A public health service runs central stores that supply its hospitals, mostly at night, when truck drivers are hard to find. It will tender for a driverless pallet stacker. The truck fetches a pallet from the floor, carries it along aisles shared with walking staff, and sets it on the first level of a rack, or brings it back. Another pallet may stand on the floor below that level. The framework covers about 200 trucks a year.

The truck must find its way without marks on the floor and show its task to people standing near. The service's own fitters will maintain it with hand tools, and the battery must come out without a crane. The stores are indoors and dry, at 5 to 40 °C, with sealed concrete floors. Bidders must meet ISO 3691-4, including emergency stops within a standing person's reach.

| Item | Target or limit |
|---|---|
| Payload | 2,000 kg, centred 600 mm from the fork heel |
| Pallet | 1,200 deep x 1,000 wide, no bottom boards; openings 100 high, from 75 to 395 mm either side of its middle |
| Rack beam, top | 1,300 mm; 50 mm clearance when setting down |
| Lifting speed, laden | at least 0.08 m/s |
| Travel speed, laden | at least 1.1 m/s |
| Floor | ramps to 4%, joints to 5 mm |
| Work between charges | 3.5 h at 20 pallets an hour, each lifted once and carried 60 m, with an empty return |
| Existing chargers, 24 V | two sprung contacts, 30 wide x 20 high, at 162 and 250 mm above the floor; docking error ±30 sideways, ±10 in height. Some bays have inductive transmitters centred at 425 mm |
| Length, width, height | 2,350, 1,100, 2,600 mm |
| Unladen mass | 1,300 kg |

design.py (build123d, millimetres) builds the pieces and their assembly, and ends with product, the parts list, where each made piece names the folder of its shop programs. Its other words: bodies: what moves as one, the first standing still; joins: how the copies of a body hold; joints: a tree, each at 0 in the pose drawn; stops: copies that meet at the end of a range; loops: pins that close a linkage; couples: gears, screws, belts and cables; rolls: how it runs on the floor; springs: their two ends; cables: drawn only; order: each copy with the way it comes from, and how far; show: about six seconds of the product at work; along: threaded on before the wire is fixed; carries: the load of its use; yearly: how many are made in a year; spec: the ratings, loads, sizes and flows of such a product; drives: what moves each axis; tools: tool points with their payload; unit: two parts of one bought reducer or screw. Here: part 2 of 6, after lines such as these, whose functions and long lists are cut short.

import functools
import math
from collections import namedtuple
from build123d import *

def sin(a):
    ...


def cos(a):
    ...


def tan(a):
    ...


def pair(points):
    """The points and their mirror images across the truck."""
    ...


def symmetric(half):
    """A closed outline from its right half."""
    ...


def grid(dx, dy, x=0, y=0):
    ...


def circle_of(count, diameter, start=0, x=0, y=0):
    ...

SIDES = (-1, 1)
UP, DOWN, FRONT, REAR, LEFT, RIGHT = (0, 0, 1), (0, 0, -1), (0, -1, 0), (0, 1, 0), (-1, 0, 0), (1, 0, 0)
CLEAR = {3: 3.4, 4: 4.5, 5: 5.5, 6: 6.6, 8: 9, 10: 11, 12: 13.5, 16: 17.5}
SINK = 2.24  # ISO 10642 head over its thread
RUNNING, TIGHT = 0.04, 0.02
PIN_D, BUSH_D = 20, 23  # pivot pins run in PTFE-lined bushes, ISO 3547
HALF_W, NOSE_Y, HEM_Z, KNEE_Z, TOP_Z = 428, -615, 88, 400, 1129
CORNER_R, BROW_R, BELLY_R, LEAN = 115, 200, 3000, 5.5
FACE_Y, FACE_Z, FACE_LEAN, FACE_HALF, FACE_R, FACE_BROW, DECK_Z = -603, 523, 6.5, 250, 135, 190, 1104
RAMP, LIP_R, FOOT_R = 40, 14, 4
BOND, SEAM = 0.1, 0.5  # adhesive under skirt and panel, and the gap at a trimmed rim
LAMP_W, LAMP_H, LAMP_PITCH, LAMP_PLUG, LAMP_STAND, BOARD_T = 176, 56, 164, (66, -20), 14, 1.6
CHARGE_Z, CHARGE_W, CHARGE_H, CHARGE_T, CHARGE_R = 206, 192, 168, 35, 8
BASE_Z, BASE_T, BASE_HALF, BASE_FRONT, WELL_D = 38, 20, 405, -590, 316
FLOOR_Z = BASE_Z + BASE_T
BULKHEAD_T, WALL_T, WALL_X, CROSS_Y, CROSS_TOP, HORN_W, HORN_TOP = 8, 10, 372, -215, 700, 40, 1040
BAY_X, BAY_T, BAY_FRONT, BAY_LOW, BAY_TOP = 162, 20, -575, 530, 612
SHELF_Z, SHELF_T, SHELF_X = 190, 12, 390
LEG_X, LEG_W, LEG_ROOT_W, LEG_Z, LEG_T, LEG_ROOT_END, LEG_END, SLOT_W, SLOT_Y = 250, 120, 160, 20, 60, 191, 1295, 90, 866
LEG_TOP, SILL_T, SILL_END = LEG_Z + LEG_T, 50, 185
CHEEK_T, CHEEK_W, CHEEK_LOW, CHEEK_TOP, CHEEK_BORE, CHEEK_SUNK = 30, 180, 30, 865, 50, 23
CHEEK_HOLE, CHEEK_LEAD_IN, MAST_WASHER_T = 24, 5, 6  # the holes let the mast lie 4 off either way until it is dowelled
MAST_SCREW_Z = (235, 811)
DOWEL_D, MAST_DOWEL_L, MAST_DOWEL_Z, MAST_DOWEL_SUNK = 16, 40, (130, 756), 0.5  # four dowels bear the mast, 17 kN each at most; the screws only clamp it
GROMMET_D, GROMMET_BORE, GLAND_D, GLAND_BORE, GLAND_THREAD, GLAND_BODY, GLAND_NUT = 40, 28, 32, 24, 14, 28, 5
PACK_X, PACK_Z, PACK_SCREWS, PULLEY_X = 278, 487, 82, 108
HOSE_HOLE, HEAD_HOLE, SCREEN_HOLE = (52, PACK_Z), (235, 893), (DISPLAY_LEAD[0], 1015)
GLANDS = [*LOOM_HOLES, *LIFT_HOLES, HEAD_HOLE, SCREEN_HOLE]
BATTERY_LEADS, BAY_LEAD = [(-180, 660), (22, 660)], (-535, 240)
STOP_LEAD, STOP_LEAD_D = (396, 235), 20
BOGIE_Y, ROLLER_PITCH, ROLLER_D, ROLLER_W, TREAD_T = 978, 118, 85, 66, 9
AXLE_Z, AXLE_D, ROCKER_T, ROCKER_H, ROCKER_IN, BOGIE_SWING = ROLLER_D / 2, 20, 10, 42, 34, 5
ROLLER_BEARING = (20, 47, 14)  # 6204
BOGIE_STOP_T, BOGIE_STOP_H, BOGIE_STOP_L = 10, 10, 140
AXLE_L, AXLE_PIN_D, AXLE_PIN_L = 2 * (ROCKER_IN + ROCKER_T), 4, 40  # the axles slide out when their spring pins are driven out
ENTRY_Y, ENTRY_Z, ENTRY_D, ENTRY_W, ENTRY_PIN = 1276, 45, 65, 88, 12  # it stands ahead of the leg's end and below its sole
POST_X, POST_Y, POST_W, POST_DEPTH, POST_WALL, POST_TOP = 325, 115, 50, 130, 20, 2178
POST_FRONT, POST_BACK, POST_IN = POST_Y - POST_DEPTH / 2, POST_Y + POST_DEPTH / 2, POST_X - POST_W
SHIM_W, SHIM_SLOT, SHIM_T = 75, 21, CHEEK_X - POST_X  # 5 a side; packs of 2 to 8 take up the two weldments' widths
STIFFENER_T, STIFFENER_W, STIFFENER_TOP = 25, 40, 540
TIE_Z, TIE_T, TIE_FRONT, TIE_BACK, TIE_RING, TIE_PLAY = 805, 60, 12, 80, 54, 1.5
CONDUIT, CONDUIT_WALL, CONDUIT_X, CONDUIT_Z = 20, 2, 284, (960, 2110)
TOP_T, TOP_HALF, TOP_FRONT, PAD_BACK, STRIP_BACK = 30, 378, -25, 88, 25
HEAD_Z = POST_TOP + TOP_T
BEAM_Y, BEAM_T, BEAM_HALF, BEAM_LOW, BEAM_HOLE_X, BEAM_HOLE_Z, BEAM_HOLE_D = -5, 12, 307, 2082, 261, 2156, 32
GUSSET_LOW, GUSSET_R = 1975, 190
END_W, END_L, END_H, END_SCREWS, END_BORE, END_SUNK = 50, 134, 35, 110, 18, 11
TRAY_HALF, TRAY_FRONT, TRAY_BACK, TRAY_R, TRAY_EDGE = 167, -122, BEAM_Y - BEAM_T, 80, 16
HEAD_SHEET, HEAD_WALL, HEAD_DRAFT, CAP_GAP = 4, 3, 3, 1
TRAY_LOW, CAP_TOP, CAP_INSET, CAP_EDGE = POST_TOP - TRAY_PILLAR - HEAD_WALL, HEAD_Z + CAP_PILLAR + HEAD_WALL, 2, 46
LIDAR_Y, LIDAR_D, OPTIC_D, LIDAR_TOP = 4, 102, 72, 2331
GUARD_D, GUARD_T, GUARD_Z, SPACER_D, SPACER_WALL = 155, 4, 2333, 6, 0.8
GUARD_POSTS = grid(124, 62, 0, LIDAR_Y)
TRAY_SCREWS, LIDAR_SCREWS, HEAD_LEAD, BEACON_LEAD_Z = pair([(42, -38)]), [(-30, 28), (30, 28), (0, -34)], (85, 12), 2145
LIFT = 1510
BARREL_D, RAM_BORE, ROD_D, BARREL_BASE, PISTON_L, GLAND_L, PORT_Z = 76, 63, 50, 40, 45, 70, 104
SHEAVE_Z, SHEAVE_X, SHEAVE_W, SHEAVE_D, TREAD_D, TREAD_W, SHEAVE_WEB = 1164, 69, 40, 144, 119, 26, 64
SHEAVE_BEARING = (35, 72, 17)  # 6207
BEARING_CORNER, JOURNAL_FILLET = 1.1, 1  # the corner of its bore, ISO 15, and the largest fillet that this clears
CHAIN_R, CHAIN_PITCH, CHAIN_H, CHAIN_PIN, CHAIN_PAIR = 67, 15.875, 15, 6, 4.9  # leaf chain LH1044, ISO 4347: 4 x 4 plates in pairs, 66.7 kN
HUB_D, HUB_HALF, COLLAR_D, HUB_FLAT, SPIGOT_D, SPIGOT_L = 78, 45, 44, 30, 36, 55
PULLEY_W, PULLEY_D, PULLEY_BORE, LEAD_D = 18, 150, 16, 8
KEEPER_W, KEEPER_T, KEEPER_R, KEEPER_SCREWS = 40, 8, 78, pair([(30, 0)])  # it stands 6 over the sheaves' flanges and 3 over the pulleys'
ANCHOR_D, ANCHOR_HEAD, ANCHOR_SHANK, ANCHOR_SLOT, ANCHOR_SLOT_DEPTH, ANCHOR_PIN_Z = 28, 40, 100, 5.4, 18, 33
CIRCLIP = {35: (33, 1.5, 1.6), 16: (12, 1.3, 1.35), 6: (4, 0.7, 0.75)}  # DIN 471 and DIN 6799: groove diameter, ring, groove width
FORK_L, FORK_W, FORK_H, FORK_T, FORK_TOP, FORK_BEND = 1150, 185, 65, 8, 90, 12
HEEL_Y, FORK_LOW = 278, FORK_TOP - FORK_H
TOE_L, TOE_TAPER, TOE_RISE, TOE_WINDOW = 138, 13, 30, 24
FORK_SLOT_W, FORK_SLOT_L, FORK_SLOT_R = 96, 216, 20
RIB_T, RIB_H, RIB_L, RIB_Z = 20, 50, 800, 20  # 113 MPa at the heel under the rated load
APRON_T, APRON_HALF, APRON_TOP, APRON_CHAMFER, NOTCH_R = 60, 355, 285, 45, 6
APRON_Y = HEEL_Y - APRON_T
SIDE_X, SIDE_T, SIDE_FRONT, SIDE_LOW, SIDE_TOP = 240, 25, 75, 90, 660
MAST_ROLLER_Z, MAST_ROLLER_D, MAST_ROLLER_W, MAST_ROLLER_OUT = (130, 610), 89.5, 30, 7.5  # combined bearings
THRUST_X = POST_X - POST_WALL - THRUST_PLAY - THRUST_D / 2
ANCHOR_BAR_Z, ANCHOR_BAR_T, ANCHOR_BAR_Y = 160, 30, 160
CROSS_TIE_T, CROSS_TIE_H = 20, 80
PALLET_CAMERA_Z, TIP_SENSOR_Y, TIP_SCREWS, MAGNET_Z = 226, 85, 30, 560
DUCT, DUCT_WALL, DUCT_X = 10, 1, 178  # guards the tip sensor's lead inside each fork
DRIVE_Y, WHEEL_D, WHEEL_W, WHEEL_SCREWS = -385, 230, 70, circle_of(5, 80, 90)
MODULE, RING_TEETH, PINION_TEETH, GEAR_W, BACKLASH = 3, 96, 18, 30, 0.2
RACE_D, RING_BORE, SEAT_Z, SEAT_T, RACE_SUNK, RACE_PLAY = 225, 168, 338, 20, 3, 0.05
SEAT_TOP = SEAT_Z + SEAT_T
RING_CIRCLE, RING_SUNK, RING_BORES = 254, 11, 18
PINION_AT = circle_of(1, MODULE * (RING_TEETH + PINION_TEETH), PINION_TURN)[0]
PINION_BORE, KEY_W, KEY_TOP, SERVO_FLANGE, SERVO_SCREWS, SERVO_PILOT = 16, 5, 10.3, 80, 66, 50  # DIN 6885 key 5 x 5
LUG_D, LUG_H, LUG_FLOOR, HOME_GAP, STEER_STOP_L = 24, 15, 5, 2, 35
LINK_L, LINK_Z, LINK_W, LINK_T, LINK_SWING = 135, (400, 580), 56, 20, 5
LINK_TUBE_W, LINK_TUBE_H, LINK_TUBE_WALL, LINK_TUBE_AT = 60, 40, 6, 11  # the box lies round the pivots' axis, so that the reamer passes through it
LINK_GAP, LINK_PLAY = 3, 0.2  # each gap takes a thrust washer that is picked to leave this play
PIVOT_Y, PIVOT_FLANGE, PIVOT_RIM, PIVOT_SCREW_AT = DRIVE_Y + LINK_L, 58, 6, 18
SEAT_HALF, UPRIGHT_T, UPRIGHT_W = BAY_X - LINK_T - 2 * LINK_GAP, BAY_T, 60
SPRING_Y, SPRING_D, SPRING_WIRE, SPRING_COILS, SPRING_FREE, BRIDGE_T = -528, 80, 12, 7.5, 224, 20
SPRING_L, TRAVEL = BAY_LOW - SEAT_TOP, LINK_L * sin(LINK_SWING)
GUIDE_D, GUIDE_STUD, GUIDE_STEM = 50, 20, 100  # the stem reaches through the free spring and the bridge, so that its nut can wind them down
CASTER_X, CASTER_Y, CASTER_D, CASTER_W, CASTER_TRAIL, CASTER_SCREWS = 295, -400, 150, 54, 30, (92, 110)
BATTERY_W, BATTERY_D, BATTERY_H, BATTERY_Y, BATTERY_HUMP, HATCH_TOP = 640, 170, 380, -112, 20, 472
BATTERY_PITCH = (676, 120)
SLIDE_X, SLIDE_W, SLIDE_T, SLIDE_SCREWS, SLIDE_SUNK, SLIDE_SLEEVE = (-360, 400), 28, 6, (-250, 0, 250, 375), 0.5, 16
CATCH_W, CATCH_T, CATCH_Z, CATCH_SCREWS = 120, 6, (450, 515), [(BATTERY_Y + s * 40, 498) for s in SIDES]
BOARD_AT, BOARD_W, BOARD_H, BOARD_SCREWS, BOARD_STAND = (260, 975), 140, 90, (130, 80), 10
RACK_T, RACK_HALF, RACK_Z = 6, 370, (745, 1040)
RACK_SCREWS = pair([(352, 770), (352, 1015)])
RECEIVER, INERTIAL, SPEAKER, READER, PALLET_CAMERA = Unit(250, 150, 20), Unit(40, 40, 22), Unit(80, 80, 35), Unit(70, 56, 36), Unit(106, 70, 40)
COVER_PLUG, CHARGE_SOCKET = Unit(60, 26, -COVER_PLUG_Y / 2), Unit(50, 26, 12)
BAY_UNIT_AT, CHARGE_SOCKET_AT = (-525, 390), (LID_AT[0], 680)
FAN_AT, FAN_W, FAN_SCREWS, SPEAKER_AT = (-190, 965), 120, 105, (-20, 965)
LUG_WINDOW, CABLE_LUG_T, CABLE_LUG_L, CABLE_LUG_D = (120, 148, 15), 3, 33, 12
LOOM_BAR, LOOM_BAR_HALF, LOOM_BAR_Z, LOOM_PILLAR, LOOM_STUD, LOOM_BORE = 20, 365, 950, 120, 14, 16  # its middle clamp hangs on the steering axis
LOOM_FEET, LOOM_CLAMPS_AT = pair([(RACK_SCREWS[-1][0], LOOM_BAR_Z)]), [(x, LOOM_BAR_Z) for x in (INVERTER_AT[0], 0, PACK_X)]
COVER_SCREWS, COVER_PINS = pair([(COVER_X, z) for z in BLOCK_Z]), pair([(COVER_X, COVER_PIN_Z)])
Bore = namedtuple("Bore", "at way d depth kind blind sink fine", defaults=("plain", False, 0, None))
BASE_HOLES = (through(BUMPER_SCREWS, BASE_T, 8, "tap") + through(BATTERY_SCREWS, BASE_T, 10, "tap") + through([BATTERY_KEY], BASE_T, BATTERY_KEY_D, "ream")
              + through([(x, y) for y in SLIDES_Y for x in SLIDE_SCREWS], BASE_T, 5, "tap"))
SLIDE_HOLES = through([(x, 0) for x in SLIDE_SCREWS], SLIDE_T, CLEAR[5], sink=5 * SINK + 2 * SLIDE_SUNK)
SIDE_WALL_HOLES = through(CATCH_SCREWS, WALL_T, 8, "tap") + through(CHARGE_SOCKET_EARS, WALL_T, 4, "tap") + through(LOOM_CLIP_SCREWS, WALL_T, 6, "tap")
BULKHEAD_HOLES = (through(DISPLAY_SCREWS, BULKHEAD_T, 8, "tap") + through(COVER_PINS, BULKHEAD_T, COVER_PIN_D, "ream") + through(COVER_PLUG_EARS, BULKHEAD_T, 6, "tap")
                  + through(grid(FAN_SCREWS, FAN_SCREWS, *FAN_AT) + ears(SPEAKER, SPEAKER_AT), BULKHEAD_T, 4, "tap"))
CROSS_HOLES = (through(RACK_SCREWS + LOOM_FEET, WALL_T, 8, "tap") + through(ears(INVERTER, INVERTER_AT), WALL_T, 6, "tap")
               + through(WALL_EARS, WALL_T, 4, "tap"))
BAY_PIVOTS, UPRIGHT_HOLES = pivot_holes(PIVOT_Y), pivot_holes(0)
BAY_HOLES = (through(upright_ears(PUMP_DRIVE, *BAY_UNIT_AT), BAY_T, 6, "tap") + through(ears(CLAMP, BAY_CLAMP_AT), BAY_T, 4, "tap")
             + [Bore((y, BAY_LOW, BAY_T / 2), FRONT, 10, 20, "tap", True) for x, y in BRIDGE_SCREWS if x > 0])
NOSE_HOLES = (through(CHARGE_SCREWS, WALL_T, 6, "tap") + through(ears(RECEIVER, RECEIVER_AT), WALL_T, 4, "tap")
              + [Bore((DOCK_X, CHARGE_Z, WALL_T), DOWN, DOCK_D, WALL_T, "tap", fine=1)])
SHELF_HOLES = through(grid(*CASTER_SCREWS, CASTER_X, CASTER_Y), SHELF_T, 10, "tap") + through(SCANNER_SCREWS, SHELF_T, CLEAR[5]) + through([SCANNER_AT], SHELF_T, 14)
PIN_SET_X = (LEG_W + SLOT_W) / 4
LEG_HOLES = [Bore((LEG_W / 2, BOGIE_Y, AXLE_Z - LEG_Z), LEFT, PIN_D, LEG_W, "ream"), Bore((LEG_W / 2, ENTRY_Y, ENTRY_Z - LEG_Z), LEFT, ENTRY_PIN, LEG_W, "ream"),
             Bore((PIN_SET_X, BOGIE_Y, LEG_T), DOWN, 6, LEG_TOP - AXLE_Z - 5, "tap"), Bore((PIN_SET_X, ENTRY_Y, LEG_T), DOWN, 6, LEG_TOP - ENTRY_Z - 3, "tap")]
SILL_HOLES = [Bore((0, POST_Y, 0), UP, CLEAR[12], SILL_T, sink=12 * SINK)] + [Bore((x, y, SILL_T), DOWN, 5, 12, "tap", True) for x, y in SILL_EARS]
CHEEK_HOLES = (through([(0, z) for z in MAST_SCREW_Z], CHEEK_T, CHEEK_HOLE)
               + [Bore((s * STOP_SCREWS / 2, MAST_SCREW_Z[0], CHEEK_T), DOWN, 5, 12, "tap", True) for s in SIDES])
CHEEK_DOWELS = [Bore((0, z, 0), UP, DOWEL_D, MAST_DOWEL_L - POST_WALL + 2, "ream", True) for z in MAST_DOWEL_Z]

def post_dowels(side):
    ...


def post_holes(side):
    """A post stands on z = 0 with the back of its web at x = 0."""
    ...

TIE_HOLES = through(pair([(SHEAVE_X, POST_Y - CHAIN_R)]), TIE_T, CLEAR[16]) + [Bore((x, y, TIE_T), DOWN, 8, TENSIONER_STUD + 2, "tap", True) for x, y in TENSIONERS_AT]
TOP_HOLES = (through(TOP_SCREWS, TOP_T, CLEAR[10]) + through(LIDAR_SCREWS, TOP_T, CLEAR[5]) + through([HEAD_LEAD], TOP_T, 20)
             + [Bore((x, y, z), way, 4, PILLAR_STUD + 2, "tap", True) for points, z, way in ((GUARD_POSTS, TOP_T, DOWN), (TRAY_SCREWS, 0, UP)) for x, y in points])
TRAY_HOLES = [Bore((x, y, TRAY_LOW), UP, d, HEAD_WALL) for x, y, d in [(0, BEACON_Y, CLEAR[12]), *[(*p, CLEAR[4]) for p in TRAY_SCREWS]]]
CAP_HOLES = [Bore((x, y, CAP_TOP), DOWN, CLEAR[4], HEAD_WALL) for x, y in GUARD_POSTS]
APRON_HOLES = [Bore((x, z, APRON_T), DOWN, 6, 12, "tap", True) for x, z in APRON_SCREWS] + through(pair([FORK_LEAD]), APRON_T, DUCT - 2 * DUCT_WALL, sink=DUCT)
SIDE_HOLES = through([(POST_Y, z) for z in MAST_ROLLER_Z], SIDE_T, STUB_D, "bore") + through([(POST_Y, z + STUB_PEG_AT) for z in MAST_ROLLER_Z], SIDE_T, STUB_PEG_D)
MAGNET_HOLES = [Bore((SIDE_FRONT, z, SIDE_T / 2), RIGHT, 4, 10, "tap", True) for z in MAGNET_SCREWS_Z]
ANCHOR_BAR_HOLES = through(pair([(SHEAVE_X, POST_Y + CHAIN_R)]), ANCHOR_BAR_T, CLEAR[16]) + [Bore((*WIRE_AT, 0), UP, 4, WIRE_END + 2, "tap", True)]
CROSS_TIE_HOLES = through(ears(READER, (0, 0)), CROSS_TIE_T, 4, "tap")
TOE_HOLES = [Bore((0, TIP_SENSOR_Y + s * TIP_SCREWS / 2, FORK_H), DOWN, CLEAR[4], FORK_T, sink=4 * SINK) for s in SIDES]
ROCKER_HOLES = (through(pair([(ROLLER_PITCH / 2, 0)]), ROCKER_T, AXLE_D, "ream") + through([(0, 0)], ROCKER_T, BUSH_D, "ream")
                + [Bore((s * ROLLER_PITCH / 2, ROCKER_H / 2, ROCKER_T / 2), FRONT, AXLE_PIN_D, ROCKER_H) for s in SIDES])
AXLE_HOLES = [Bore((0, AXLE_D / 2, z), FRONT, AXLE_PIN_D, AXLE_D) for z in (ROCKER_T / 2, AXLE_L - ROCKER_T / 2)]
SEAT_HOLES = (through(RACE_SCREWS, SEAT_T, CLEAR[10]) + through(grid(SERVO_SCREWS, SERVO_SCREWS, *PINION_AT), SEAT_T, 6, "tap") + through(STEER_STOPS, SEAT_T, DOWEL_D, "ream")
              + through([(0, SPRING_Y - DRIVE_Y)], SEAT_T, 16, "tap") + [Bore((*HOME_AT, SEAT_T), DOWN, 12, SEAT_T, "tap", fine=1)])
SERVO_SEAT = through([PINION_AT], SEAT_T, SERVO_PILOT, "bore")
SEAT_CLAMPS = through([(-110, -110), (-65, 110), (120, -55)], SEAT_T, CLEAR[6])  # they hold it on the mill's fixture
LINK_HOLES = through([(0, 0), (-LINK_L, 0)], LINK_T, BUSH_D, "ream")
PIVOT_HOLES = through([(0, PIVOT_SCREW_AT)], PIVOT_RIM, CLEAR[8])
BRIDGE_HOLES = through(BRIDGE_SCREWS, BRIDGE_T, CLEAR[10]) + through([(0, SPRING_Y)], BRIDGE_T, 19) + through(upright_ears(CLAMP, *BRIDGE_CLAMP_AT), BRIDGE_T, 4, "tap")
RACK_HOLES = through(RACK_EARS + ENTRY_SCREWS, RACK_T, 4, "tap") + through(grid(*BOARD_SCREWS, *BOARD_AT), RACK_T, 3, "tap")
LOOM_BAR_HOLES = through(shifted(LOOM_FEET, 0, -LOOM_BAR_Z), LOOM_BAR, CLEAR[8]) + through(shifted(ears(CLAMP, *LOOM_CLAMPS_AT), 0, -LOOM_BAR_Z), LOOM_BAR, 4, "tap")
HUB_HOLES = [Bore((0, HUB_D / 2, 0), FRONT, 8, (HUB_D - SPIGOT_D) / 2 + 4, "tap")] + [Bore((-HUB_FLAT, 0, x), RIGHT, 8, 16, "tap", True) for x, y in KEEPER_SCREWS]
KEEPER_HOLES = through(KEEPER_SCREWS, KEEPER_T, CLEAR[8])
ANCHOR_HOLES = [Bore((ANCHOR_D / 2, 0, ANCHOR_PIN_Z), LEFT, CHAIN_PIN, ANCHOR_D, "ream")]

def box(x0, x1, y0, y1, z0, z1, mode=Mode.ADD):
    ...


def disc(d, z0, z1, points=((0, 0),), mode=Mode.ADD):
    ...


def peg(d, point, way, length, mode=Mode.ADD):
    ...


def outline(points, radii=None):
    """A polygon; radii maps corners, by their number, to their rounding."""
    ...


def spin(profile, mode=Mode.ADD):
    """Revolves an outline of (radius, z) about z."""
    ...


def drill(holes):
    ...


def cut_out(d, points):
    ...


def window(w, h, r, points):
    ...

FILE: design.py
# ---- Lidar head
def head_body(inset, back, rim, depth, edge, t, past):
    """A drafted dish from its rim at that height, t inside its skin; it runs on past the rim."""
    out = past * tan(HEAD_DRAFT) - t / cos(HEAD_DRAFT)
    way = math.copysign(1, depth)
    with BuildPart() as p:
        with BuildSketch(Plane((0, 0, rim - way * past), RIGHT, (0, 0, way))) as s:
            with Locations((0, way * (TRAY_FRONT + inset + back) / 2)):
                RectangleRounded(2 * (TRAY_HALF - inset + out), back - TRAY_FRONT - inset + 2 * out, TRAY_R - inset + out)
        extrude(amount=abs(depth) + past - t, taper=HEAD_DRAFT)
        fillet(p.faces().sort_by(Axis((0, 0, 0), (0, 0, way)))[-1].edges(), edge - t)
    return p.part


def tray_body(t, past):
    return head_body(0, PAD_BACK, HEAD_Z - SEAM, TRAY_LOW - HEAD_Z + SEAM, TRAY_EDGE, t, past)


def cap_body(t, past):
    return head_body(CAP_INSET, PAD_BACK, HEAD_Z + CAP_GAP, CAP_TOP - HEAD_Z - CAP_GAP, CAP_EDGE, t, past)


def make_head_tray():
    """Open at the back, where the beam closes it."""
    with BuildPart() as p:
        add(tray_body(0, 0))
        add(tray_body(HEAD_WALL, 5), mode=Mode.SUBTRACT)
        split(bisect_by=Plane.XZ.offset(SEAM - TRAY_BACK))
        drill(TRAY_HOLES)
    return p.part


OPTIC_HOLE = OPTIC_D + 2


def make_head_cap():
    with BuildPart() as p:
        add(cap_body(0, 0))
        add(cap_body(HEAD_WALL, 5), mode=Mode.SUBTRACT)
        disc(OPTIC_HOLE, HEAD_Z, CAP_TOP, [(0, LIDAR_Y)], Mode.SUBTRACT)
        drill(CAP_HOLES)
    return p.part


def make_guard():
    with BuildPart() as p:
        with BuildSketch():
            with Locations((0, LIDAR_Y)):
                Circle(GUARD_D / 2)
            cut_out(CLEAR[4], GUARD_POSTS)
        extrude(amount=GUARD_T)
    return p.part


def make_guard_spacer():
    with BuildPart() as p:
        with BuildSketch():
            Circle(SPACER_D / 2)
            Circle(SPACER_D / 2 - SPACER_WALL, mode=Mode.SUBTRACT)
        extrude(amount=GUARD_Z - CAP_TOP)
    return p.part


# ---- Chassis
def make_base():
    wall = BAY_X + BAY_T
    half = [(BASE_HALF, 0), (BASE_HALF, -280), (wall + 2, -280), (wall + 2, -520), (310, -520), (310, -560), (280, BASE_FRONT)]
    with BuildPart() as p:
        with BuildSketch():
            add(outline(symmetric(half), {2: 15, 3: 15, 10: 15, 11: 15}))
            cut_out(WELL_D, [(0, DRIVE_Y)])
            window(460, 90, 30, [(0, BATTERY_Y)])
        extrude(amount=BASE_T, dir=UP)
        drill(BASE_HOLES)
    return p.part


def make_bulkhead():
    rise = (TOP_Z - DECK_Z) / tan(RAMP)
    half = [(BASE_HALF, CHEEK_LOW), (BASE_HALF, HEM_Z), (HALF_W, HEM_Z), (HALF_W, TOP_Z), (FACE_HALF + rise, TOP_Z), (FACE_HALF, DECK_Z)]
    with BuildPart() as p:
        with BuildSketch():
            add(outline(symmetric(half), {3: CORNER_R, 8: CORNER_R}))
            cut_out(CLEAR[6] + 1.4, COVER_SCREWS)
            cut_out(GROMMET_D, [HOSE_HOLE])
            cut_out(GLAND_D + 0.5, GLANDS)
            cut_out(STOP_LEAD_D, pair([STOP_LEAD]))
            cut_out(10, circle_of(6, 44, 0, *SPEAKER_AT) + [SPEAKER_AT])
            for x, z, length in ((*FAN_AT, 90), (0, 680, 300)):
                with Locations((x, z)):
                    with GridLocations(0, 17, 1, 5):
                        SlotOverall(length, 8, mode=Mode.SUBTRACT)
        extrude(amount=BULKHEAD_T, dir=UP)
        drill(BULKHEAD_HOLES)
    return p.part


def make_side_wall():
    """The battery slides out under it; reamer and driver reach the lower link's pivot through it."""
    top, hatch = SHELF_Z + SHELF_T, CROSS_Y + WALL_T
    points = [(0, HATCH_TOP), (0, CROSS_TOP + 50), (CROSS_Y, CROSS_TOP), (CROSS_Y, 560), (-500, top + 40), (-500, top), (hatch, top), (hatch, HATCH_TOP)]
    with BuildPart() as p:
        with BuildSketch():
            add(outline(points, {7: 5}))
            cut_out(56, [(PIVOT_Y, LINK_Z[0] + PIVOT_SCREW_AT / 2)])
            window(CHARGE_SOCKET.w, CHARGE_SOCKET.h, 2, [CHARGE_SOCKET_AT])
        extrude(amount=WALL_T, dir=UP)
        drill(SIDE_WALL_HOLES)
    return p.part


def make_slide_strip():
    with BuildPart() as p:
        with BuildSketch():
            with Locations((sum(SLIDE_X) / 2, 0)):
                RectangleRounded(SLIDE_X[1] - SLIDE_X[0], SLIDE_W, 4)
            cut_out(SLIDE_SLEEVE + 0.5, pair([(BATTERY_PITCH[0] / 2, 0)]))
        extrude(amount=SLIDE_T)
        drill(SLIDE_HOLES)
    return p.part


def make_battery_catch():
    """Stops the battery by its hump while the base still bears it; it comes off once a trolley stands under the battery."""
    with BuildPart() as p:
        with BuildSketch():
            with Locations((BATTERY_Y, sum(CATCH_Z) / 2)):
                RectangleRounded(CATCH_W, CATCH_Z[1] - CATCH_Z[0], 8)
            cut_out(CLEAR[8], CATCH_SCREWS)
        extrude(amount=CATCH_T)
    return p.part


def make_cross_wall():
    half = [(WALL_X, FLOOR_Z), (WALL_X, HORN_TOP), (WALL_X - HORN_W, HORN_TOP), (WALL_X - HORN_W, CROSS_TOP)]
    with BuildPart() as p:
        with BuildSketch():
            add(outline(symmetric(half), {3: 25, 4: 25}))
            window(200, 380, 40, [(0, 330)])
            cut_out(34, [(PACK_X, PACK_Z)])
            cut_out(GROMMET_D, BATTERY_LEADS)
            cut_out(CLEAR[10], circle_of(2, PACK_SCREWS, 0, PACK_X, PACK_Z))
        extrude(amount=WALL_T, dir=UP)
        drill(CROSS_HOLES)
    return p.part


def make_bay_wall():
    with BuildPart() as p:
        with BuildSketch():
            add(outline([(CROSS_Y, FLOOR_Z), (CROSS_Y, BAY_TOP), (PIVOT_Y - 40, BAY_TOP), (DRIVE_Y, BAY_LOW), (BAY_FRONT, BAY_LOW), (BAY_FRONT, FLOOR_Z)]))
            window(170, 120, 25, [(DRIVE_Y, 425)])
            window(200, 80, 25, [(DRIVE_Y, 275)])
            cut_out(GROMMET_D, [BAY_LEAD])
        extrude(amount=BAY_T, dir=UP)
        drill(BAY_HOLES + BAY_PIVOTS)
    return p.part


def make_nose_plate():
    with BuildPart() as p:
        with BuildSketch():
            add(outline(symmetric([(BAY_X + BAY_T, FLOOR_Z), (BAY_X + BAY_T, BAY_LOW)])))
            window(*LUG_WINDOW, [(0, CHARGE_Z)])
        extrude(amount=WALL_T, dir=UP)
        drill(NOSE_HOLES)
    return p.part


def make_shelf():
    with BuildPart() as p:
        extrude(outline([(BAY_X + BAY_T, CROSS_Y), (BAY_X + BAY_T, BAY_FRONT), (SHELF_X - 35, BAY_FRONT), (SHELF_X, BAY_FRONT + 45), (SHELF_X, CROSS_Y)]), amount=SHELF_T, dir=UP)
        drill(SHELF_HOLES)
    return p.part


def make_leg():
    root, half = LEG_ROOT_W / 2, LEG_W / 2
    right = [(root, BULKHEAD_T), (root, LEG_ROOT_END), (half, LEG_ROOT_END + root - half), (half, LEG_END - 10), (half - 10, LEG_END), (SLOT_W / 2, LEG_END), (SLOT_W / 2, SLOT_Y)]
    with BuildPart() as p:
        extrude(outline(symmetric(right), {6: 10, 7: 10}), amount=LEG_T, dir=UP)
        drill(LEG_HOLES)
    return p.part


def make_sill():
    half = LEG_X - LEG_ROOT_W / 2
    with BuildPart() as p:
        extrude(outline(symmetric([(half, BULKHEAD_T), (half, SILL_END)])), amount=SILL_T, dir=UP)
        drill(SILL_HOLES)
    return p.part


def cheek_outline():
    return outline(symmetric([(CHEEK_W / 2, CHEEK_LOW), (CHEEK_W / 2, CHEEK_TOP)]))


def make_cheek():
    """Its inner face lies on z = 0; the chamfer at its top leads the mast in."""
    with BuildPart() as p:
        extrude(cheek_outline(), amount=CHEEK_T, dir=UP)
        chamfer(p.edges().group_by(Axis.Y)[-1].sort_by(Axis.Z)[0], CHEEK_LEAD_IN)
        disc(CHEEK_BORE, CHEEK_T - CHEEK_SUNK, CHEEK_T, [(0, z) for z in MAST_SCREW_Z], Mode.SUBTRACT)
        drill(CHEEK_HOLES + CHEEK_DOWELS)
    return p.part


def make_rack():
    with BuildPart() as p:
        with BuildSketch():
            add(outline(symmetric([(RACK_HALF, RACK_Z[0]), (RACK_HALF, RACK_Z[1])]), dict.fromkeys(range(4), 8)))
            cut_out(CLEAR[8], RACK_SCREWS + LOOM_FEET)
        extrude(amount=RACK_T, dir=UP)
        drill(RACK_HOLES)
    return p.part


def make_loom_bar():
    """Stands in front of the panel on two pillars, and carries the leads that hang into the bay."""
    with BuildPart() as p:
        box(-LOOM_BAR_HALF, LOOM_BAR_HALF, -LOOM_BAR / 2, LOOM_BAR / 2, 0, LOOM_BAR)
        drill(LOOM_BAR_HOLES)
    return p.part


# ---- Bogies
def pin_profile(d, length, lead=1):
    return [(0, 0), (d / 2 - lead, 0), (d / 2, lead), (d / 2, length - lead), (d / 2 - lead, length), (0, length)]


def make_rocker():
    with BuildPart() as p:
        with BuildSketch():
            SlotCenterToCenter(ROLLER_PITCH, ROCKER_H)
        extrude(amount=ROCKER_T)
        drill(ROCKER_HOLES)
    return p.part


def make_roller_axle():
    with BuildPart() as p:
        spin(pin_profile(AXLE_D - RUNNING, AXLE_L))
        drill(AXLE_HOLES)
    return p.part


def pin_groove(d, screw):
    """The groove that takes the tip of a pin's set screw: its root diameter, start and end."""
    return d - 2, LEG_W / 2 + PIN_SET_X - screw / 2 - 0.5, LEG_W / 2 + PIN_SET_X + screw / 2 + 0.5


BOGIE_GROOVE, ENTRY_GROOVE = pin_groove(PIN_D, 6), pin_groove(ENTRY_PIN, 6)


def leg_pin(d, root, start, end):
    with BuildPart() as p:
        spin(pin_profile(d - RUNNING, LEG_W))
        spin([(root / 2, start), (d, start), (d, end), (root / 2, end)], Mode.SUBTRACT)
    return p.part


def make_bogie_pin():
    return leg_pin(PIN_D, *BOGIE_GROOVE)


def make_entry_pin():
    return leg_pin(ENTRY_PIN, *ENTRY_GROOVE)


def make_bogie_stop():
    """Welded into the leg's slot over a rocker, whose ends meet it."""
    with BuildPart() as p:
        box(-BOGIE_STOP_T / 2, BOGIE_STOP_T / 2, -BOGIE_STOP_L / 2, BOGIE_STOP_L / 2, 0, BOGIE_STOP_H)
    return p.part


ENTRY_BORE, ENTRY_EDGE = ENTRY_PIN + 0.1, 2


def make_entry_roller():
    with BuildPart() as p:
        spin(pin_profile(ENTRY_D, ENTRY_W, ENTRY_EDGE))
        disc(ENTRY_BORE, 0, ENTRY_W, mode=Mode.SUBTRACT)
    return p.part


# ---- Mast
def post(side):
    with BuildPart() as p:
        with BuildSketch():
            with Locations((-side * POST_W / 2, 0)):
                Rectangle(POST_W, POST_DEPTH)
            with Locations((-side * (POST_WALL + POST_W / 2), 0)):
                Rectangle(POST_W, POST_DEPTH - 2 * POST_WALL, mode=Mode.SUBTRACT)
        extrude(amount=POST_TOP - LEG_TOP)
        drill(post_holes(side) + post_dowels(side))
    return p.part


def make_left_post():
    return post(-1)


def make_right_post():
    return post(1)


def make_stiffener():
    length = STIFFENER_TOP - LEG_TOP
    side = [(-STIFFENER_T / 2, 0), (STIFFENER_T / 2, 0), (STIFFENER_T / 2, length - STIFFENER_T / 2), (-STIFFENER_T / 2, length + STIFFENER_T / 2)]
    with BuildPart() as p:
        extrude(Plane.YZ * outline(side), amount=STIFFENER_W / 2, both=True)
    return p.part


def make_mast_tie():
    half = [(POST_X, TIE_FRONT), (POST_X, POST_FRONT), (SIDE_X - 10, POST_FRONT), (SIDE_X - 50, TIE_BACK), (TIE_RING, TIE_BACK), (TIE_RING, POST_Y)]
    with BuildPart() as p:
        with BuildSketch():
            add(outline(symmetric(half)))
            with Locations((0, POST_Y)):
                Circle(TIE_RING)
            cut_out(BARREL_D + 2 * TIE_PLAY, [(0, POST_Y)])
        extrude(amount=TIE_T, dir=UP)
        drill(TIE_HOLES)
    return p.part


def square_tube(size, wall, length):
    with BuildPart() as p:
        with BuildSketch():
            RectangleRounded(size, size, 2 * wall)
            RectangleRounded(size - 2 * wall, size - 2 * wall, wall, mode=Mode.SUBTRACT)
        extrude(amount=length)
    return p.part


def make_conduit():
    return square_tube(CONDUIT, CONDUIT_WALL, CONDUIT_Z[1] - CONDUIT_Z[0])

def make_top_plate():
    half = [(60, LIDAR_Y - 55), (90, TRAY_BACK + 1), (TRAY_HALF + 3, TRAY_BACK + 1), (TRAY_HALF + 9, TOP_FRONT), (BEAM_HALF + 8, TOP_FRONT), (TOP_HALF, 95), (TOP_HALF, POST_BACK + 4),
            (POST_IN - 3, POST_BACK + 4), (POST_IN - 3, STRIP_BACK), (TRAY_HALF, STRIP_BACK), (TRAY_HALF - 22, PAD_BACK - 20), (TRAY_HALF - 65, PAD_BACK)]
    with BuildPart() as p:
        extrude(outline(symmetric(half), {k: 10 for n in (5, 6, 8, 9) for k in (n, 2 * len(half) - 1 - n)}), amount=TOP_T, dir=UP)
        drill(TOP_HOLES)
    return p.part


LIFT_STOP_L = POST_TOP - (MAST_ROLLER_Z[1] + LIFT + MAST_ROLLER_D / 2)


def make_lift_stop():
    """Hangs in the channel; the upper mast roller ends against it."""
    with BuildPart() as p:
        box(-STIFFENER_T / 2, STIFFENER_T / 2, -STIFFENER_W / 2, STIFFENER_W / 2, 0, LIFT_STOP_L)
    return p.part


def make_beam():
    with BuildPart() as p:
        with BuildSketch():
            add(outline(symmetric([(BEAM_HALF, BEAM_LOW), (BEAM_HALF, POST_TOP)])))
            cut_out(BEAM_HOLE_D, pair([(BEAM_HOLE_X, BEAM_HOLE_Z - 6)]))
            cut_out(14, [(HEAD_LEAD[0], BEACON_LEAD_Z)])
        extrude(amount=BEAM_T, dir=UP)
    return p.part


def make_gusset():
    with BuildPart() as p:
        with BuildSketch():
            with BuildLine():
                Polyline((BEAM_Y, BEAM_LOW), (BEAM_Y, POST_TOP), (POST_FRONT, POST_TOP), (POST_FRONT, GUSSET_LOW), (POST_FRONT - 8, GUSSET_LOW))
                RadiusArc((POST_FRONT - 8, GUSSET_LOW), (BEAM_Y, BEAM_LOW), -GUSSET_R)
            make_face()
        extrude(amount=BEAM_T, dir=UP)
    return p.part


def make_end_block():
    with BuildPart() as p:
        box(-END_W / 2, END_W / 2, -END_L / 2, END_L / 2, 0, END_H)
        with Locations(*[(0, s * END_SCREWS / 2, END_H) for s in SIDES]):
            CounterBoreHole(CLEAR[10] / 2, END_BORE / 2, END_SUNK)
    return p.part


# ---- Crosshead and chain anchors
JOURNAL_ROOT, JOURNAL_END = (SHEAVE_BEARING[0] / 2, SHEAVE_X - SHEAVE_W / 2), SHEAVE_X + SHEAVE_W / 2
STEP_X, PULLEY_END = PULLEY_X - PULLEY_W / 2 - 0.5, PULLEY_X + PULLEY_W / 2 + 0.5
CROSSHEAD_END = PULLEY_END + 5


def clip_groove(d, z, way=1):
    """The groove of a circlip on a shaft of d, from z on."""
    root, _, width = CIRCLIP[d]
    spin([(root / 2, z), (d / 2 + 1, z), (d / 2 + 1, z + way * width), (root / 2, z + way * width)], Mode.SUBTRACT)


def journal(way):
    """Outer profile of the crosshead from one end to its hub, as (radius, z)."""
    (r, seat), tip = JOURNAL_ROOT, (PULLEY_BORE - 0.1) / 2
    half = [(tip - 1, CROSSHEAD_END), (tip, CROSSHEAD_END - 1), (tip, STEP_X), (r - 1, STEP_X), (r, STEP_X - 1), (r, seat), (COLLAR_D / 2, seat), (COLLAR_D / 2, HUB_HALF),
            (HUB_D / 2 - 1, HUB_HALF), (HUB_D / 2, HUB_HALF - 1)]
    return [(radius, way * z) for radius, z in half]


def make_crosshead():
    """Along z; the ram's spigot enters from +x, and the keeper stands on the other flat."""
    r, seat = JOURNAL_ROOT
    with BuildPart() as p:
        spin([(0, -CROSSHEAD_END), *journal(-1), *reversed(journal(1)), (0, CROSSHEAD_END)])
        for way in SIDES:
            fillet(p.edges().sort_by_distance((0, r, way * seat))[0], JOURNAL_FILLET)
            clip_groove(SHEAVE_BEARING[0], way * JOURNAL_END, way)
            clip_groove(PULLEY_BORE, way * PULLEY_END, way)
            box(way * HUB_FLAT, way * HUB_D, -HUB_D, HUB_D, -HUB_HALF, HUB_HALF, Mode.SUBTRACT)
        peg(SPIGOT_D, (HUB_D / 2, 0, 0), LEFT, HUB_D, Mode.SUBTRACT)
        drill(HUB_HOLES)
    return p.part


KEEPER_HALF = PULLEY_X + PULLEY_W / 2


def make_chain_keeper():
    """Lies over both sheaves and both pulleys, too close for a chain or a lead to pass."""
    with BuildPart() as p:
        box(-KEEPER_HALF, KEEPER_HALF, -KEEPER_W / 2, KEEPER_W / 2, 0, KEEPER_T)
        drill(KEEPER_HOLES)
    return p.part


SEAT_D, SEAT_FLOOR = SHEAVE_BEARING[1] - TIGHT, SHEAVE_W / 2 - SHEAVE_BEARING[2]


def make_sheave():
    w, bore = SHEAVE_W / 2, SEAT_D / 2
    half = [(SHEAVE_WEB / 2, SEAT_FLOOR), (bore, SEAT_FLOOR), (bore, w - 1), (bore + 1, w), (SHEAVE_D / 2 - 1, w), (SHEAVE_D / 2, w - 1), (SHEAVE_D / 2, TREAD_W / 2), (TREAD_D / 2, TREAD_W / 2)]
    with BuildPart() as p:
        spin([*half, *[(r, -z) for r, z in reversed(half)]])
    return p.part


PULLEY_ROOT, PULLEY_GROOVE = 2 * CHAIN_R - LEAD_D, 10


def make_cable_pulley():
    w, groove = PULLEY_W / 2, PULLEY_GROOVE / 2
    half = [(PULLEY_BORE / 2, w), (PULLEY_D / 2 - 1, w), (PULLEY_D / 2, w - 1), (PULLEY_D / 2, groove), (PULLEY_ROOT / 2, groove)]
    with BuildPart() as p:
        spin([*half, *[(r, -z) for r, z in reversed(half)]])
    return p.part


STUD_D, STUD_ROOT, THREAD_RELIEF, ANCHOR_PLAIN, GUIDE_PLAIN = 16, 13, 4, 6, 36


def stud_tip(z, way):
    """The chamfered end of an M16 stud that points that way, as (radius, z)."""
    return [(0, z), (STUD_ROOT / 2, z), (STUD_D / 2, z - way * (STUD_D - STUD_ROOT) / 2)]


def anchor_profile():
    r = ANCHOR_D / 2
    return [*stud_tip(-ANCHOR_SHANK, -1), (STUD_D / 2, 0), (r, 0), (r, ANCHOR_HEAD - 1), (r - 1, ANCHOR_HEAD), (0, ANCHOR_HEAD)]


def make_chain_anchor():
    with BuildPart() as p:
        spin(anchor_profile())
        with Locations(*pair([(CHAIN_PAIR, 0, ANCHOR_HEAD - ANCHOR_SLOT_DEPTH / 2)])):
            Box(ANCHOR_SLOT, 2 * ANCHOR_D, ANCHOR_SLOT_DEPTH, mode=Mode.SUBTRACT)
        drill(ANCHOR_HOLES)
    return p.part


# ---- Carriage
def make_apron():
    gap = FORK_W / 2 - FORK_T - RIB_T
    top = FORK_TOP - FORK_T
    half = [(LEG_X - gap, RIB_Z), (LEG_X - gap, top), (LEG_X + gap, top), (LEG_X + gap, RIB_Z), (APRON_HALF, RIB_Z),
            (APRON_HALF, APRON_TOP - APRON_CHAMFER), (APRON_HALF - APRON_CHAMFER, APRON_TOP)]
    with BuildPart() as p:
        with BuildSketch():
            add(outline(symmetric(half), {k: NOTCH_R for n in (1, 2) for k in (n, 2 * len(half) - 1 - n)}))
            window(PALLET_CAMERA.w + 4, PALLET_CAMERA.h + 4, 10, [(0, PALLET_CAMERA_Z)])
        extrude(amount=APRON_T, dir=UP)
        drill(APRON_HOLES)
    return p.part


def make_side_plate():
    points = [(SIDE_FRONT, SIDE_LOW), (APRON_Y, SIDE_LOW), (APRON_Y, SIDE_TOP), (SIDE_FRONT, SIDE_TOP)]
    with BuildPart() as p:
        extrude(outline(points, {0: 15, 3: 15}), amount=SIDE_T, dir=UP)
        drill(SIDE_HOLES + MAGNET_HOLES)
    return p.part


def make_anchor_bar():
    half = [(SIDE_X, APRON_Y), (SIDE_X, ANCHOR_BAR_Y), (48, ANCHOR_BAR_Y), (34, ANCHOR_BAR_Y + 14)]
    with BuildPart() as p:
        extrude(outline(symmetric(half)), amount=ANCHOR_BAR_T, dir=UP)
        drill(ANCHOR_BAR_HOLES)
    return p.part


def make_cross_tie():
    with BuildPart() as p:
        box(-SIDE_X, SIDE_X, -CROSS_TIE_H / 2, CROSS_TIE_H / 2, 0, CROSS_TIE_T)
        drill(CROSS_TIE_HOLES)
    return p.part


def make_fork():
    w, inner = FORK_W / 2, FORK_W / 2 - FORK_T
    section = [(w, 0), (w, FORK_H), (-w, FORK_H), (-w, 0), (-inner, 0), (-inner, FORK_H - FORK_T), (inner, FORK_H - FORK_T), (inner, 0)]
    with BuildPart() as p:
        extrude(Plane.XZ * outline(section, {1: FORK_BEND + FORK_T, 2: FORK_BEND + FORK_T, 5: FORK_BEND, 6: FORK_BEND}), amount=FORK_L - TOE_L, dir=REAR)
        with BuildSketch(Plane.XY.offset(FORK_H)):
            with Locations((0, BOGIE_Y - HEEL_Y)):
                RectangleRounded(FORK_SLOT_W, FORK_SLOT_L, FORK_SLOT_R)
        extrude(amount=-FORK_T, mode=Mode.SUBTRACT)
    return p.part


def make_fork_rib():
    with BuildPart() as p:
        box(-RIB_T / 2, RIB_T / 2, 0, RIB_L, -RIB_H / 2, RIB_H / 2)
    return p.part


def make_fork_duct():
    return square_tube(DUCT, DUCT_WALL, FORK_L - TOE_L)


TOE_R = (FORK_W / 2 * cos(TOE_TAPER) - TOE_L * sin(TOE_TAPER)) / (1 - sin(TOE_TAPER))
TOE_SOLE = Plane((0, 0, 0), RIGHT, (0, -TOE_RISE, TOE_L))


def toe_body(t):
    """The fork's toe as a solid, t inside its skin."""
    r, w = TOE_R - t, FORK_W / 2 - t / cos(TOE_TAPER)
    touch = (r * cos(TOE_TAPER), TOE_L - TOE_R + r * sin(TOE_TAPER))
    with BuildPart() as p:
        with BuildSketch():
            with BuildLine():
                Polyline(touch, (w, 0), (-w, 0), (-touch[0], touch[1]))
                ThreePointArc((-touch[0], touch[1]), (0, TOE_L - t), touch)
            make_face()
        extrude(amount=FORK_H - t, dir=UP)
        fillet([e for e in p.faces().sort_by(Axis.Z)[-1].edges() if e.center().Y > 1], FORK_BEND + FORK_T - t)
    return p.part


def toe_casting():
    with BuildPart() as p:
        add(toe_body(0))
        add(toe_body(FORK_T), mode=Mode.SUBTRACT)
        split(bisect_by=TOE_SOLE)
        box(-TOE_WINDOW / 2, TOE_WINDOW / 2, TOE_L - TOE_R, TOE_L + 1, 0, FORK_H - FORK_T - 3, Mode.SUBTRACT)
    return p.part


def make_fork_toe():
    with BuildPart() as p:
        add(toe_casting())
        drill(TOE_HOLES)
    return p.part


# ---- Suspension and steering
def make_seat():
    """Its recess centres the slewing ring, and its bore the servo."""
    wide = BAY_X - 7
    with BuildPart() as p:
        with BuildSketch():
            add(outline(symmetric([(SEAT_HALF - 55, 128), (SEAT_HALF, 70), (SEAT_HALF, -60), (wide, -80), (wide, -184)]), {4: 8, 5: 60}))
            cut_out(RING_BORE, [(0, 0)])
        extrude(amount=SEAT_T, dir=UP)
        disc(RACE_D + RACE_PLAY, 0, RACE_SUNK, mode=Mode.SUBTRACT)
        drill(SEAT_HOLES + SERVO_SEAT + SEAT_CLAMPS)
    return p.part


def make_upright():
    top = LINK_Z[1] + PIVOT_SCREW_AT + 12
    with BuildPart() as p:
        extrude(outline(symmetric([(UPRIGHT_W / 2, SEAT_TOP), (UPRIGHT_W / 2, top)]), {1: 20, 2: 20}), amount=UPRIGHT_T, dir=UP)
        drill(UPRIGHT_HOLES)
    return p.part


LUG_SPIGOT, LUG_BORE = RING_SUNK - 1, 17


def lug_profile():
    r, spigot = LUG_D / 2, (RING_BORES - 0.1) / 2
    return [(0, -LUG_SPIGOT), (spigot - 0.5, -LUG_SPIGOT), (spigot, 0.5 - LUG_SPIGOT), (spigot, 0), (r, 0), (r, LUG_H - 0.5), (r - 0.5, LUG_H), (0, LUG_H)]


def make_steering_lug():
    """Its spigot sits in a counterbore of the ring gear, and takes the 4 kN that the servo can put on a stop."""
    with BuildPart() as p:
        spin(lug_profile())
        with Locations((0, 0, LUG_H)):
            CounterBoreHole(CLEAR[10] / 2, LUG_BORE / 2, LUG_H - LUG_FLOOR)
    return p.part


def make_link():
    with BuildPart() as p:
        with BuildSketch():
            with Locations((-LINK_L / 2, 0)):
                SlotCenterToCenter(LINK_L, LINK_W)
        extrude(amount=LINK_T)
        drill(LINK_HOLES)
    return p.part


LINK_X = SEAT_HALF + LINK_GAP


def make_link_tube():
    """With the wheel across, rated traction puts 13 MPa into it and 45 into a link; a brake stop 31 and 109."""
    with BuildPart() as p:
        with BuildSketch():
            RectangleRounded(LINK_TUBE_W, LINK_TUBE_H, 2 * LINK_TUBE_WALL)
            RectangleRounded(LINK_TUBE_W - 2 * LINK_TUBE_WALL, LINK_TUBE_H - 2 * LINK_TUBE_WALL, LINK_TUBE_WALL, mode=Mode.SUBTRACT)
        extrude(amount=LINK_X, both=True)
    return p.part


PIVOT_L = BAY_T + LINK_GAP + LINK_T


def pivot_profile():
    r, flange = (PIN_D - RUNNING) / 2, PIVOT_FLANGE / 2
    return [(0, -PIVOT_L), (r - 1, -PIVOT_L), (r, 1 - PIVOT_L), (r, 0), (flange, 0), (flange, PIVOT_RIM - 0.5), (flange - 0.5, PIVOT_RIM), (0, PIVOT_RIM)]


def make_pivot_pin():
    """The reamed hole that it stands in bears its 7 kN; the screw in its flange only keeps it there."""
    with BuildPart() as p:
        spin(pivot_profile())
        drill(PIVOT_HOLES)
    return p.part


def make_bridge():
    edge, (x, y) = BAY_X + BAY_T, (PINION_AT[0], DRIVE_Y + PINION_AT[1])
    front, back = BAY_FRONT - WALL_T, -478
    points = [(-edge, front), (edge, front), (edge, back), (x + 37, back), (x + 37, y - 36), (x - 37, y - 36), (x - 37, back), (-edge, back)]
    with BuildPart() as p:
        extrude(outline(points, {4: 8, 5: 8}), amount=BRIDGE_T, dir=UP)
        drill(BRIDGE_HOLES)
    return p.part


GUIDE_L, GUIDE_BAR = round(SPRING_L - TRAVEL, 1), 10
GUIDE_HOLES = [Bore((GUIDE_D / 2, 0, 30), LEFT, GUIDE_BAR, GUIDE_D)]


def guide_profile():
    r = GUIDE_D / 2
    return [*stud_tip(-GUIDE_STUD, -1), (STUD_D / 2, 0), (r - 1, 0), (r, 1), (r, GUIDE_L - 2), (r - 2, GUIDE_L), (STUD_D / 2, GUIDE_L), *reversed(stud_tip(GUIDE_L + GUIDE_STEM, 1))]


def make_spring_guide():
    """Its shoulder is the bump stop; a tommy bar through it screws it in."""
    with BuildPart() as p:
        spin(guide_profile())
        spin([(STUD_ROOT / 2, 0), (STUD_D, 0), (STUD_D, -THREAD_RELIEF), (STUD_ROOT / 2, -THREAD_RELIEF)], Mode.SUBTRACT)
        drill(GUIDE_HOLES)
    return p.part


def make_spring():
    with BuildPart() as p:
        disc(SPRING_D, 0, SPRING_L)
        disc(SPRING_D - 2 * SPRING_WIRE, 0, SPRING_L, mode=Mode.SUBTRACT)
    return p.part


def gear(teeth):
    """Involute teeth of 20 degrees, the first on +x."""
    pitch = MODULE * teeth / 2
    base, root, tip = pitch * cos(20), pitch - 1.25 * MODULE, pitch + MODULE
    involute = lambda r: math.degrees(math.tan(a := math.acos(min(base / r, 1))) - a)
    half = lambda r: math.degrees((math.pi * MODULE / 2 - BACKLASH) / (2 * pitch)) + involute(pitch) - involute(r)
    polar = lambda r, a: (r * cos(a), r * sin(a))
    start = max(base, root)
    radii = [start, (start + tip) / 2, tip]
    edges = []
    for k in range(teeth):
        turn, step = 360 * k / teeth, 360 / teeth
        for s in SIDES:
            edges.append(Edge.make_three_point_arc(*[polar(r, turn + s * half(r)) for r in radii]))
            if start > root:
                edges.append(Edge.make_line(polar(root, turn + s * half(start)), polar(start, turn + s * half(start))))
        edges.append(Edge.make_three_point_arc(polar(tip, turn - half(tip)), polar(tip, turn), polar(tip, turn + half(tip))))
        edges.append(Edge.make_three_point_arc(polar(root, turn + half(start)), polar(root, turn + step / 2), polar(root, turn + step - half(start))))
    return Face(Wire(edges))


def make_pinion():
    with BuildPart() as p:
        extrude(gear(PINION_TEETH), amount=GEAR_W, dir=UP)
        disc(PINION_BORE, 0, GEAR_W, mode=Mode.SUBTRACT)
        box(0, KEY_TOP, -KEY_W / 2, KEY_W / 2, 0, GEAR_W, Mode.SUBTRACT)
    return p.part


# ---- Circuit boards
def make_interface_board():
    with BuildPart() as p:
        with BuildSketch():
            Rectangle(BOARD_W, BOARD_H)
            cut_out(3.2, grid(*BOARD_SCREWS))
        extrude(amount=BOARD_T)
    return p.part


def make_lamp_board():
    with BuildPart() as p:
        with BuildSketch():
            Rectangle(LAMP_W, LAMP_H)
            cut_out(3.2, pair([(LAMP_PITCH / 2, 0)]))
        extrude(amount=BOARD_T)
    return p.part


# ---- Standard parts
CAP_HEAD = {3: (5.5, 2.5), 4: (7, 3), 5: (8.5, 4), 6: (10, 5), 8: (13, 6), 10: (16, 8), 12: (18, 10), 16: (24, 14)}  # head, key
BUTTON_HEAD = {4: (7.6, 2.2, 2.5), 6: (10.5, 3.3, 4), 8: (14, 4.4, 5)}  # head, height, key
NUT = {8: (13, 6.8, 4), 12: (18, 10.8, 6), 16: (24, 14.8, 8)}  # across flats, height, thin height


def hexagon(flats, z0, z1, mode=Mode.ADD):
    extrude(Pos(0, 0, z0) * outline(circle_of(6, flats / cos(30))), amount=z1 - z0, dir=UP, mode=mode)


def shank(d, length):
    return [(0, -length), (d / 2 - 0.4, -length), (d / 2, 0.4 - length)]


def cap_screw(d, length):
    head, key = CAP_HEAD[d]
    with BuildPart() as p:
        spin([*shank(d, length), (d / 2, 0), (head / 2, 0), (head / 2, 0.9 * d), (head / 2 - 0.1 * d, d), (0, d)])
        hexagon(key, 0.45 * d, d, Mode.SUBTRACT)
    return p.part


def button_screw(d, length):
    head, high, key = BUTTON_HEAD[d]
    with BuildPart() as p:
        spin([*shank(d, length), (d / 2, 0), (head / 2, 0), (head / 2, 0.15 * high), (0.42 * head, 0.55 * high), (0.22 * head, high), (0, high)])
        hexagon(key, 0.4 * high, high, Mode.SUBTRACT)
    return p.part


def sunk_screw(d, length):
    with BuildPart() as p:
        spin([*shank(d, length), (d / 2, -(SINK - 1) * d / 2), (SINK * d / 2, 0), (0, 0)])
        hexagon(0.65 * d, -0.44 * d, 0, Mode.SUBTRACT)
    return p.part


def hex_bolt(d, length):
    with BuildPart() as p:
        spin([*shank(d, length), (d / 2, 0), (0, 0)])
        hexagon(1.6 * d, 0, 0.64 * d)
    return p.part


def set_screw(d, length):
    with BuildPart() as p:
        spin([*shank(d, length), (d / 2, 0), (0, 0)])
        hexagon(d / 2, -0.7 * d, 0, Mode.SUBTRACT)
    return p.part


def nut(d, thin=False):
    flats, high = NUT[d][0], NUT[d][2 if thin else 1]
    with BuildPart() as p:
        hexagon(flats, 0, high)
        disc(d, 0, high, mode=Mode.SUBTRACT)
    return p.part


def ring(bore, outside, high, z=0):
    with BuildPart() as p:
        disc(outside, z, z + high)
        disc(bore, z, z + high, mode=Mode.SUBTRACT)
    return p.part


def dowel(d, length):
    with BuildPart() as p:
        spin(pin_profile(d, length, d / 10))
    return p.part


def make_mast_dowel():
    with BuildPart() as p:
        spin(pin_profile(DOWEL_D + TIGHT, MAST_DOWEL_L))
        disc(8, 0, 16, mode=Mode.SUBTRACT)
    return p.part


def bush(wide, z=0):
    return ring(PIN_D, BUSH_D + TIGHT, wide, z)


def bearing_rings(bore, outside, wide, corner=0):
    race = bore + 0.32 * (outside - bore)
    with BuildPart() as inner:
        add(ring(bore, race, wide))
        if corner:
            fillet(inner.edges().filter_by(GeomType.CIRCLE).group_by(SortBy.RADIUS)[0], corner)
    return inner.part, ring(race + 0.6, outside, wide)


def circlip(d):
    root, thick, _ = CIRCLIP[d]
    with BuildPart() as p:
        disc(d * 1.22, 0, thick)
        disc(root, 0, thick, mode=Mode.SUBTRACT)
        box(0, d, -1.5, 1.5, 0, thick, Mode.SUBTRACT)
    return p.part


def e_clip(d, outside):
    root, thick, _ = CIRCLIP[d]
    with BuildPart() as p:
        disc(outside, 0, thick)
        disc(root, 0, thick, mode=Mode.SUBTRACT)
        box(0, outside, -0.43 * root, 0.43 * root, 0, thick, Mode.SUBTRACT)
    return p.part


def make_mast_shim():
    with BuildPart() as p:
        with BuildSketch():
            RectangleRounded(SHIM_W, SHIM_W, 4)
            with Locations((-SHIM_W / 2, 0)):
                SlotCenterToCenter(SHIM_W, SHIM_SLOT, mode=Mode.SUBTRACT)
        extrude(amount=SHIM_T)
    return p.part


def make_key():
    with BuildPart() as p:
        box(KEY_TOP - 0.3 - KEY_W, KEY_TOP - 0.3, -KEY_W / 2, KEY_W / 2, 4, GEAR_W - 4)
    return p.part


def grommet_for(hole, bore, wall, rim=4):
    r, lip = hole / 2, hole / 2 + 0.4 * rim
    with BuildPart() as p:
        spin([(bore / 2, -rim), (lip, -rim), (lip, 0), (r, 0), (r, wall), (lip, wall), (lip, wall + rim), (bore / 2, wall + rim)])
    return p.part


def make_gland():
    """Its thread points to -z; the insert that grips the leads is left out."""
    with BuildPart() as p:
        disc(GLAND_D, -GLAND_THREAD, GLAND_BODY)
        for z0, z1 in ((0, 6), (10, GLAND_BODY - 6)):
            hexagon(GLAND_D + 4, z0, z1)
        disc(GLAND_BORE, -GLAND_THREAD, GLAND_BODY, mode=Mode.SUBTRACT)
    return p.part


def make_gland_nut():
    with BuildPart() as p:
        hexagon(GLAND_D + 4, 0, GLAND_NUT)
        disc(GLAND_D, 0, GLAND_NUT, mode=Mode.SUBTRACT)
    return p.part


def edge_bush(tube, wall):
    """For the end of a square tube; its rim lies on z = 0, its sleeve reaches into the tube."""
    bore = tube - 2 * wall
    with BuildPart() as p:
        for size, radius, length in ((tube, 2 * wall, 2), (bore, wall, -8)):
            with BuildSketch():
                RectangleRounded(size, size, radius)
                RectangleRounded(bore - 2, bore - 2, 1, mode=Mode.SUBTRACT)
            extrude(amount=length)
    return p.part


def pillar(d, flats, length, stud, bore):
    """A hexagon spacer with a stud under it and a thread in its top."""
    with BuildPart() as p:
        hexagon(flats, 0, length)
        disc(d, -stud, 0)
        disc(d, length - bore, length, mode=Mode.SUBTRACT)
    return p.part


def make_lamp_stand():
    with BuildPart() as p:
        box(-8, 8, -19, 19, 0, 2)
        disc(7, 2, LAMP_STAND)
        disc(3, LAMP_STAND - 8, LAMP_STAND, mode=Mode.SUBTRACT)
    return p.part


# ---- Bought wheels
def wheel_ring(bore, outside, wide, edge):
    with BuildPart() as p:
        disc(outside, -wide / 2, wide / 2)
        fillet(p.edges().filter_by(GeomType.CIRCLE), edge)
        disc(bore, -wide / 2, wide / 2, mode=Mode.SUBTRACT)
    return p.part


def make_roller_core():
    w = ROLLER_W / 2
    with BuildPart() as p:
        disc(ROLLER_D - 2 * TREAD_T, -w, w)
        disc(ROLLER_BEARING[1] - 7, -w, w, mode=Mode.SUBTRACT)
        for s in SIDES:
            disc(ROLLER_BEARING[1] - TIGHT, s * w, s * (w - ROLLER_BEARING[2]), mode=Mode.SUBTRACT)
    return p.part


RIM_D, WEB_X, FLANGE_X = 186, (18, 30), 44


def make_wheel_hub():
    """Along z, which points to the gearbox."""
    w, r = WHEEL_W / 2, RIM_D / 2
    with BuildPart() as p:
        spin([(25, WEB_X[0]), (r - 14, WEB_X[0]), (r - 10, -w), (r, -w), (r, w), (r - 14, w), (r - 18, WEB_X[1]), (25, WEB_X[1])])
        disc(CLEAR[10], *WEB_X, WHEEL_SCREWS, Mode.SUBTRACT)
    return p.part


CASTER_PLATE_T = 8


def make_caster_plate():
    low = SHELF_Z - CASTER_PLATE_T
    with BuildPart() as p:
        with BuildSketch(Plane.XY.offset(low)):
            RectangleRounded(CASTER_SCREWS[0] + 24, CASTER_SCREWS[1] + 24, 10)
            cut_out(CLEAR[10], grid(*CASTER_SCREWS))
        extrude(amount=CASTER_PLATE_T)
        disc(70, low - 16, low)
    return p.part


def make_caster_fork():
    crown, axle, out = CASTER_D + 10, CASTER_D / 2, CASTER_W / 2 + 7
    with BuildPart() as p:
        extrude(Plane.YZ * outline([(-42, crown), (CASTER_TRAIL + 18, crown), (CASTER_TRAIL + 18, axle - 18), (CASTER_TRAIL - 12, axle - 18)], {2: 12, 3: 12}), amount=out, both=True)
        box(6 - out, out - 6, -60, 60, 0, crown - 6, Mode.SUBTRACT)
        disc(86, crown, SHELF_Z - CASTER_PLATE_T - 3)
        disc(70.2, SHELF_Z - CASTER_PLATE_T - 16, SHELF_Z, mode=Mode.SUBTRACT)
        peg(16, (-out - 5, CASTER_TRAIL, axle), RIGHT, 2 * out + 10)
    return p.part


def make_caster_wheel():
    with BuildPart() as p:
        add(wheel_ring(16.1, CASTER_D, CASTER_W, 8))
        for s in SIDES:
            spin([(24, s * 28), (28, s * 12), (52, s * 12), (56, s * 28)], Mode.SUBTRACT)
    return p.part


MAST_HUB_D, THRUST_AXLE, THRUST_OUT = 55, 12, THRUST_X - SIDE_X - SIDE_T
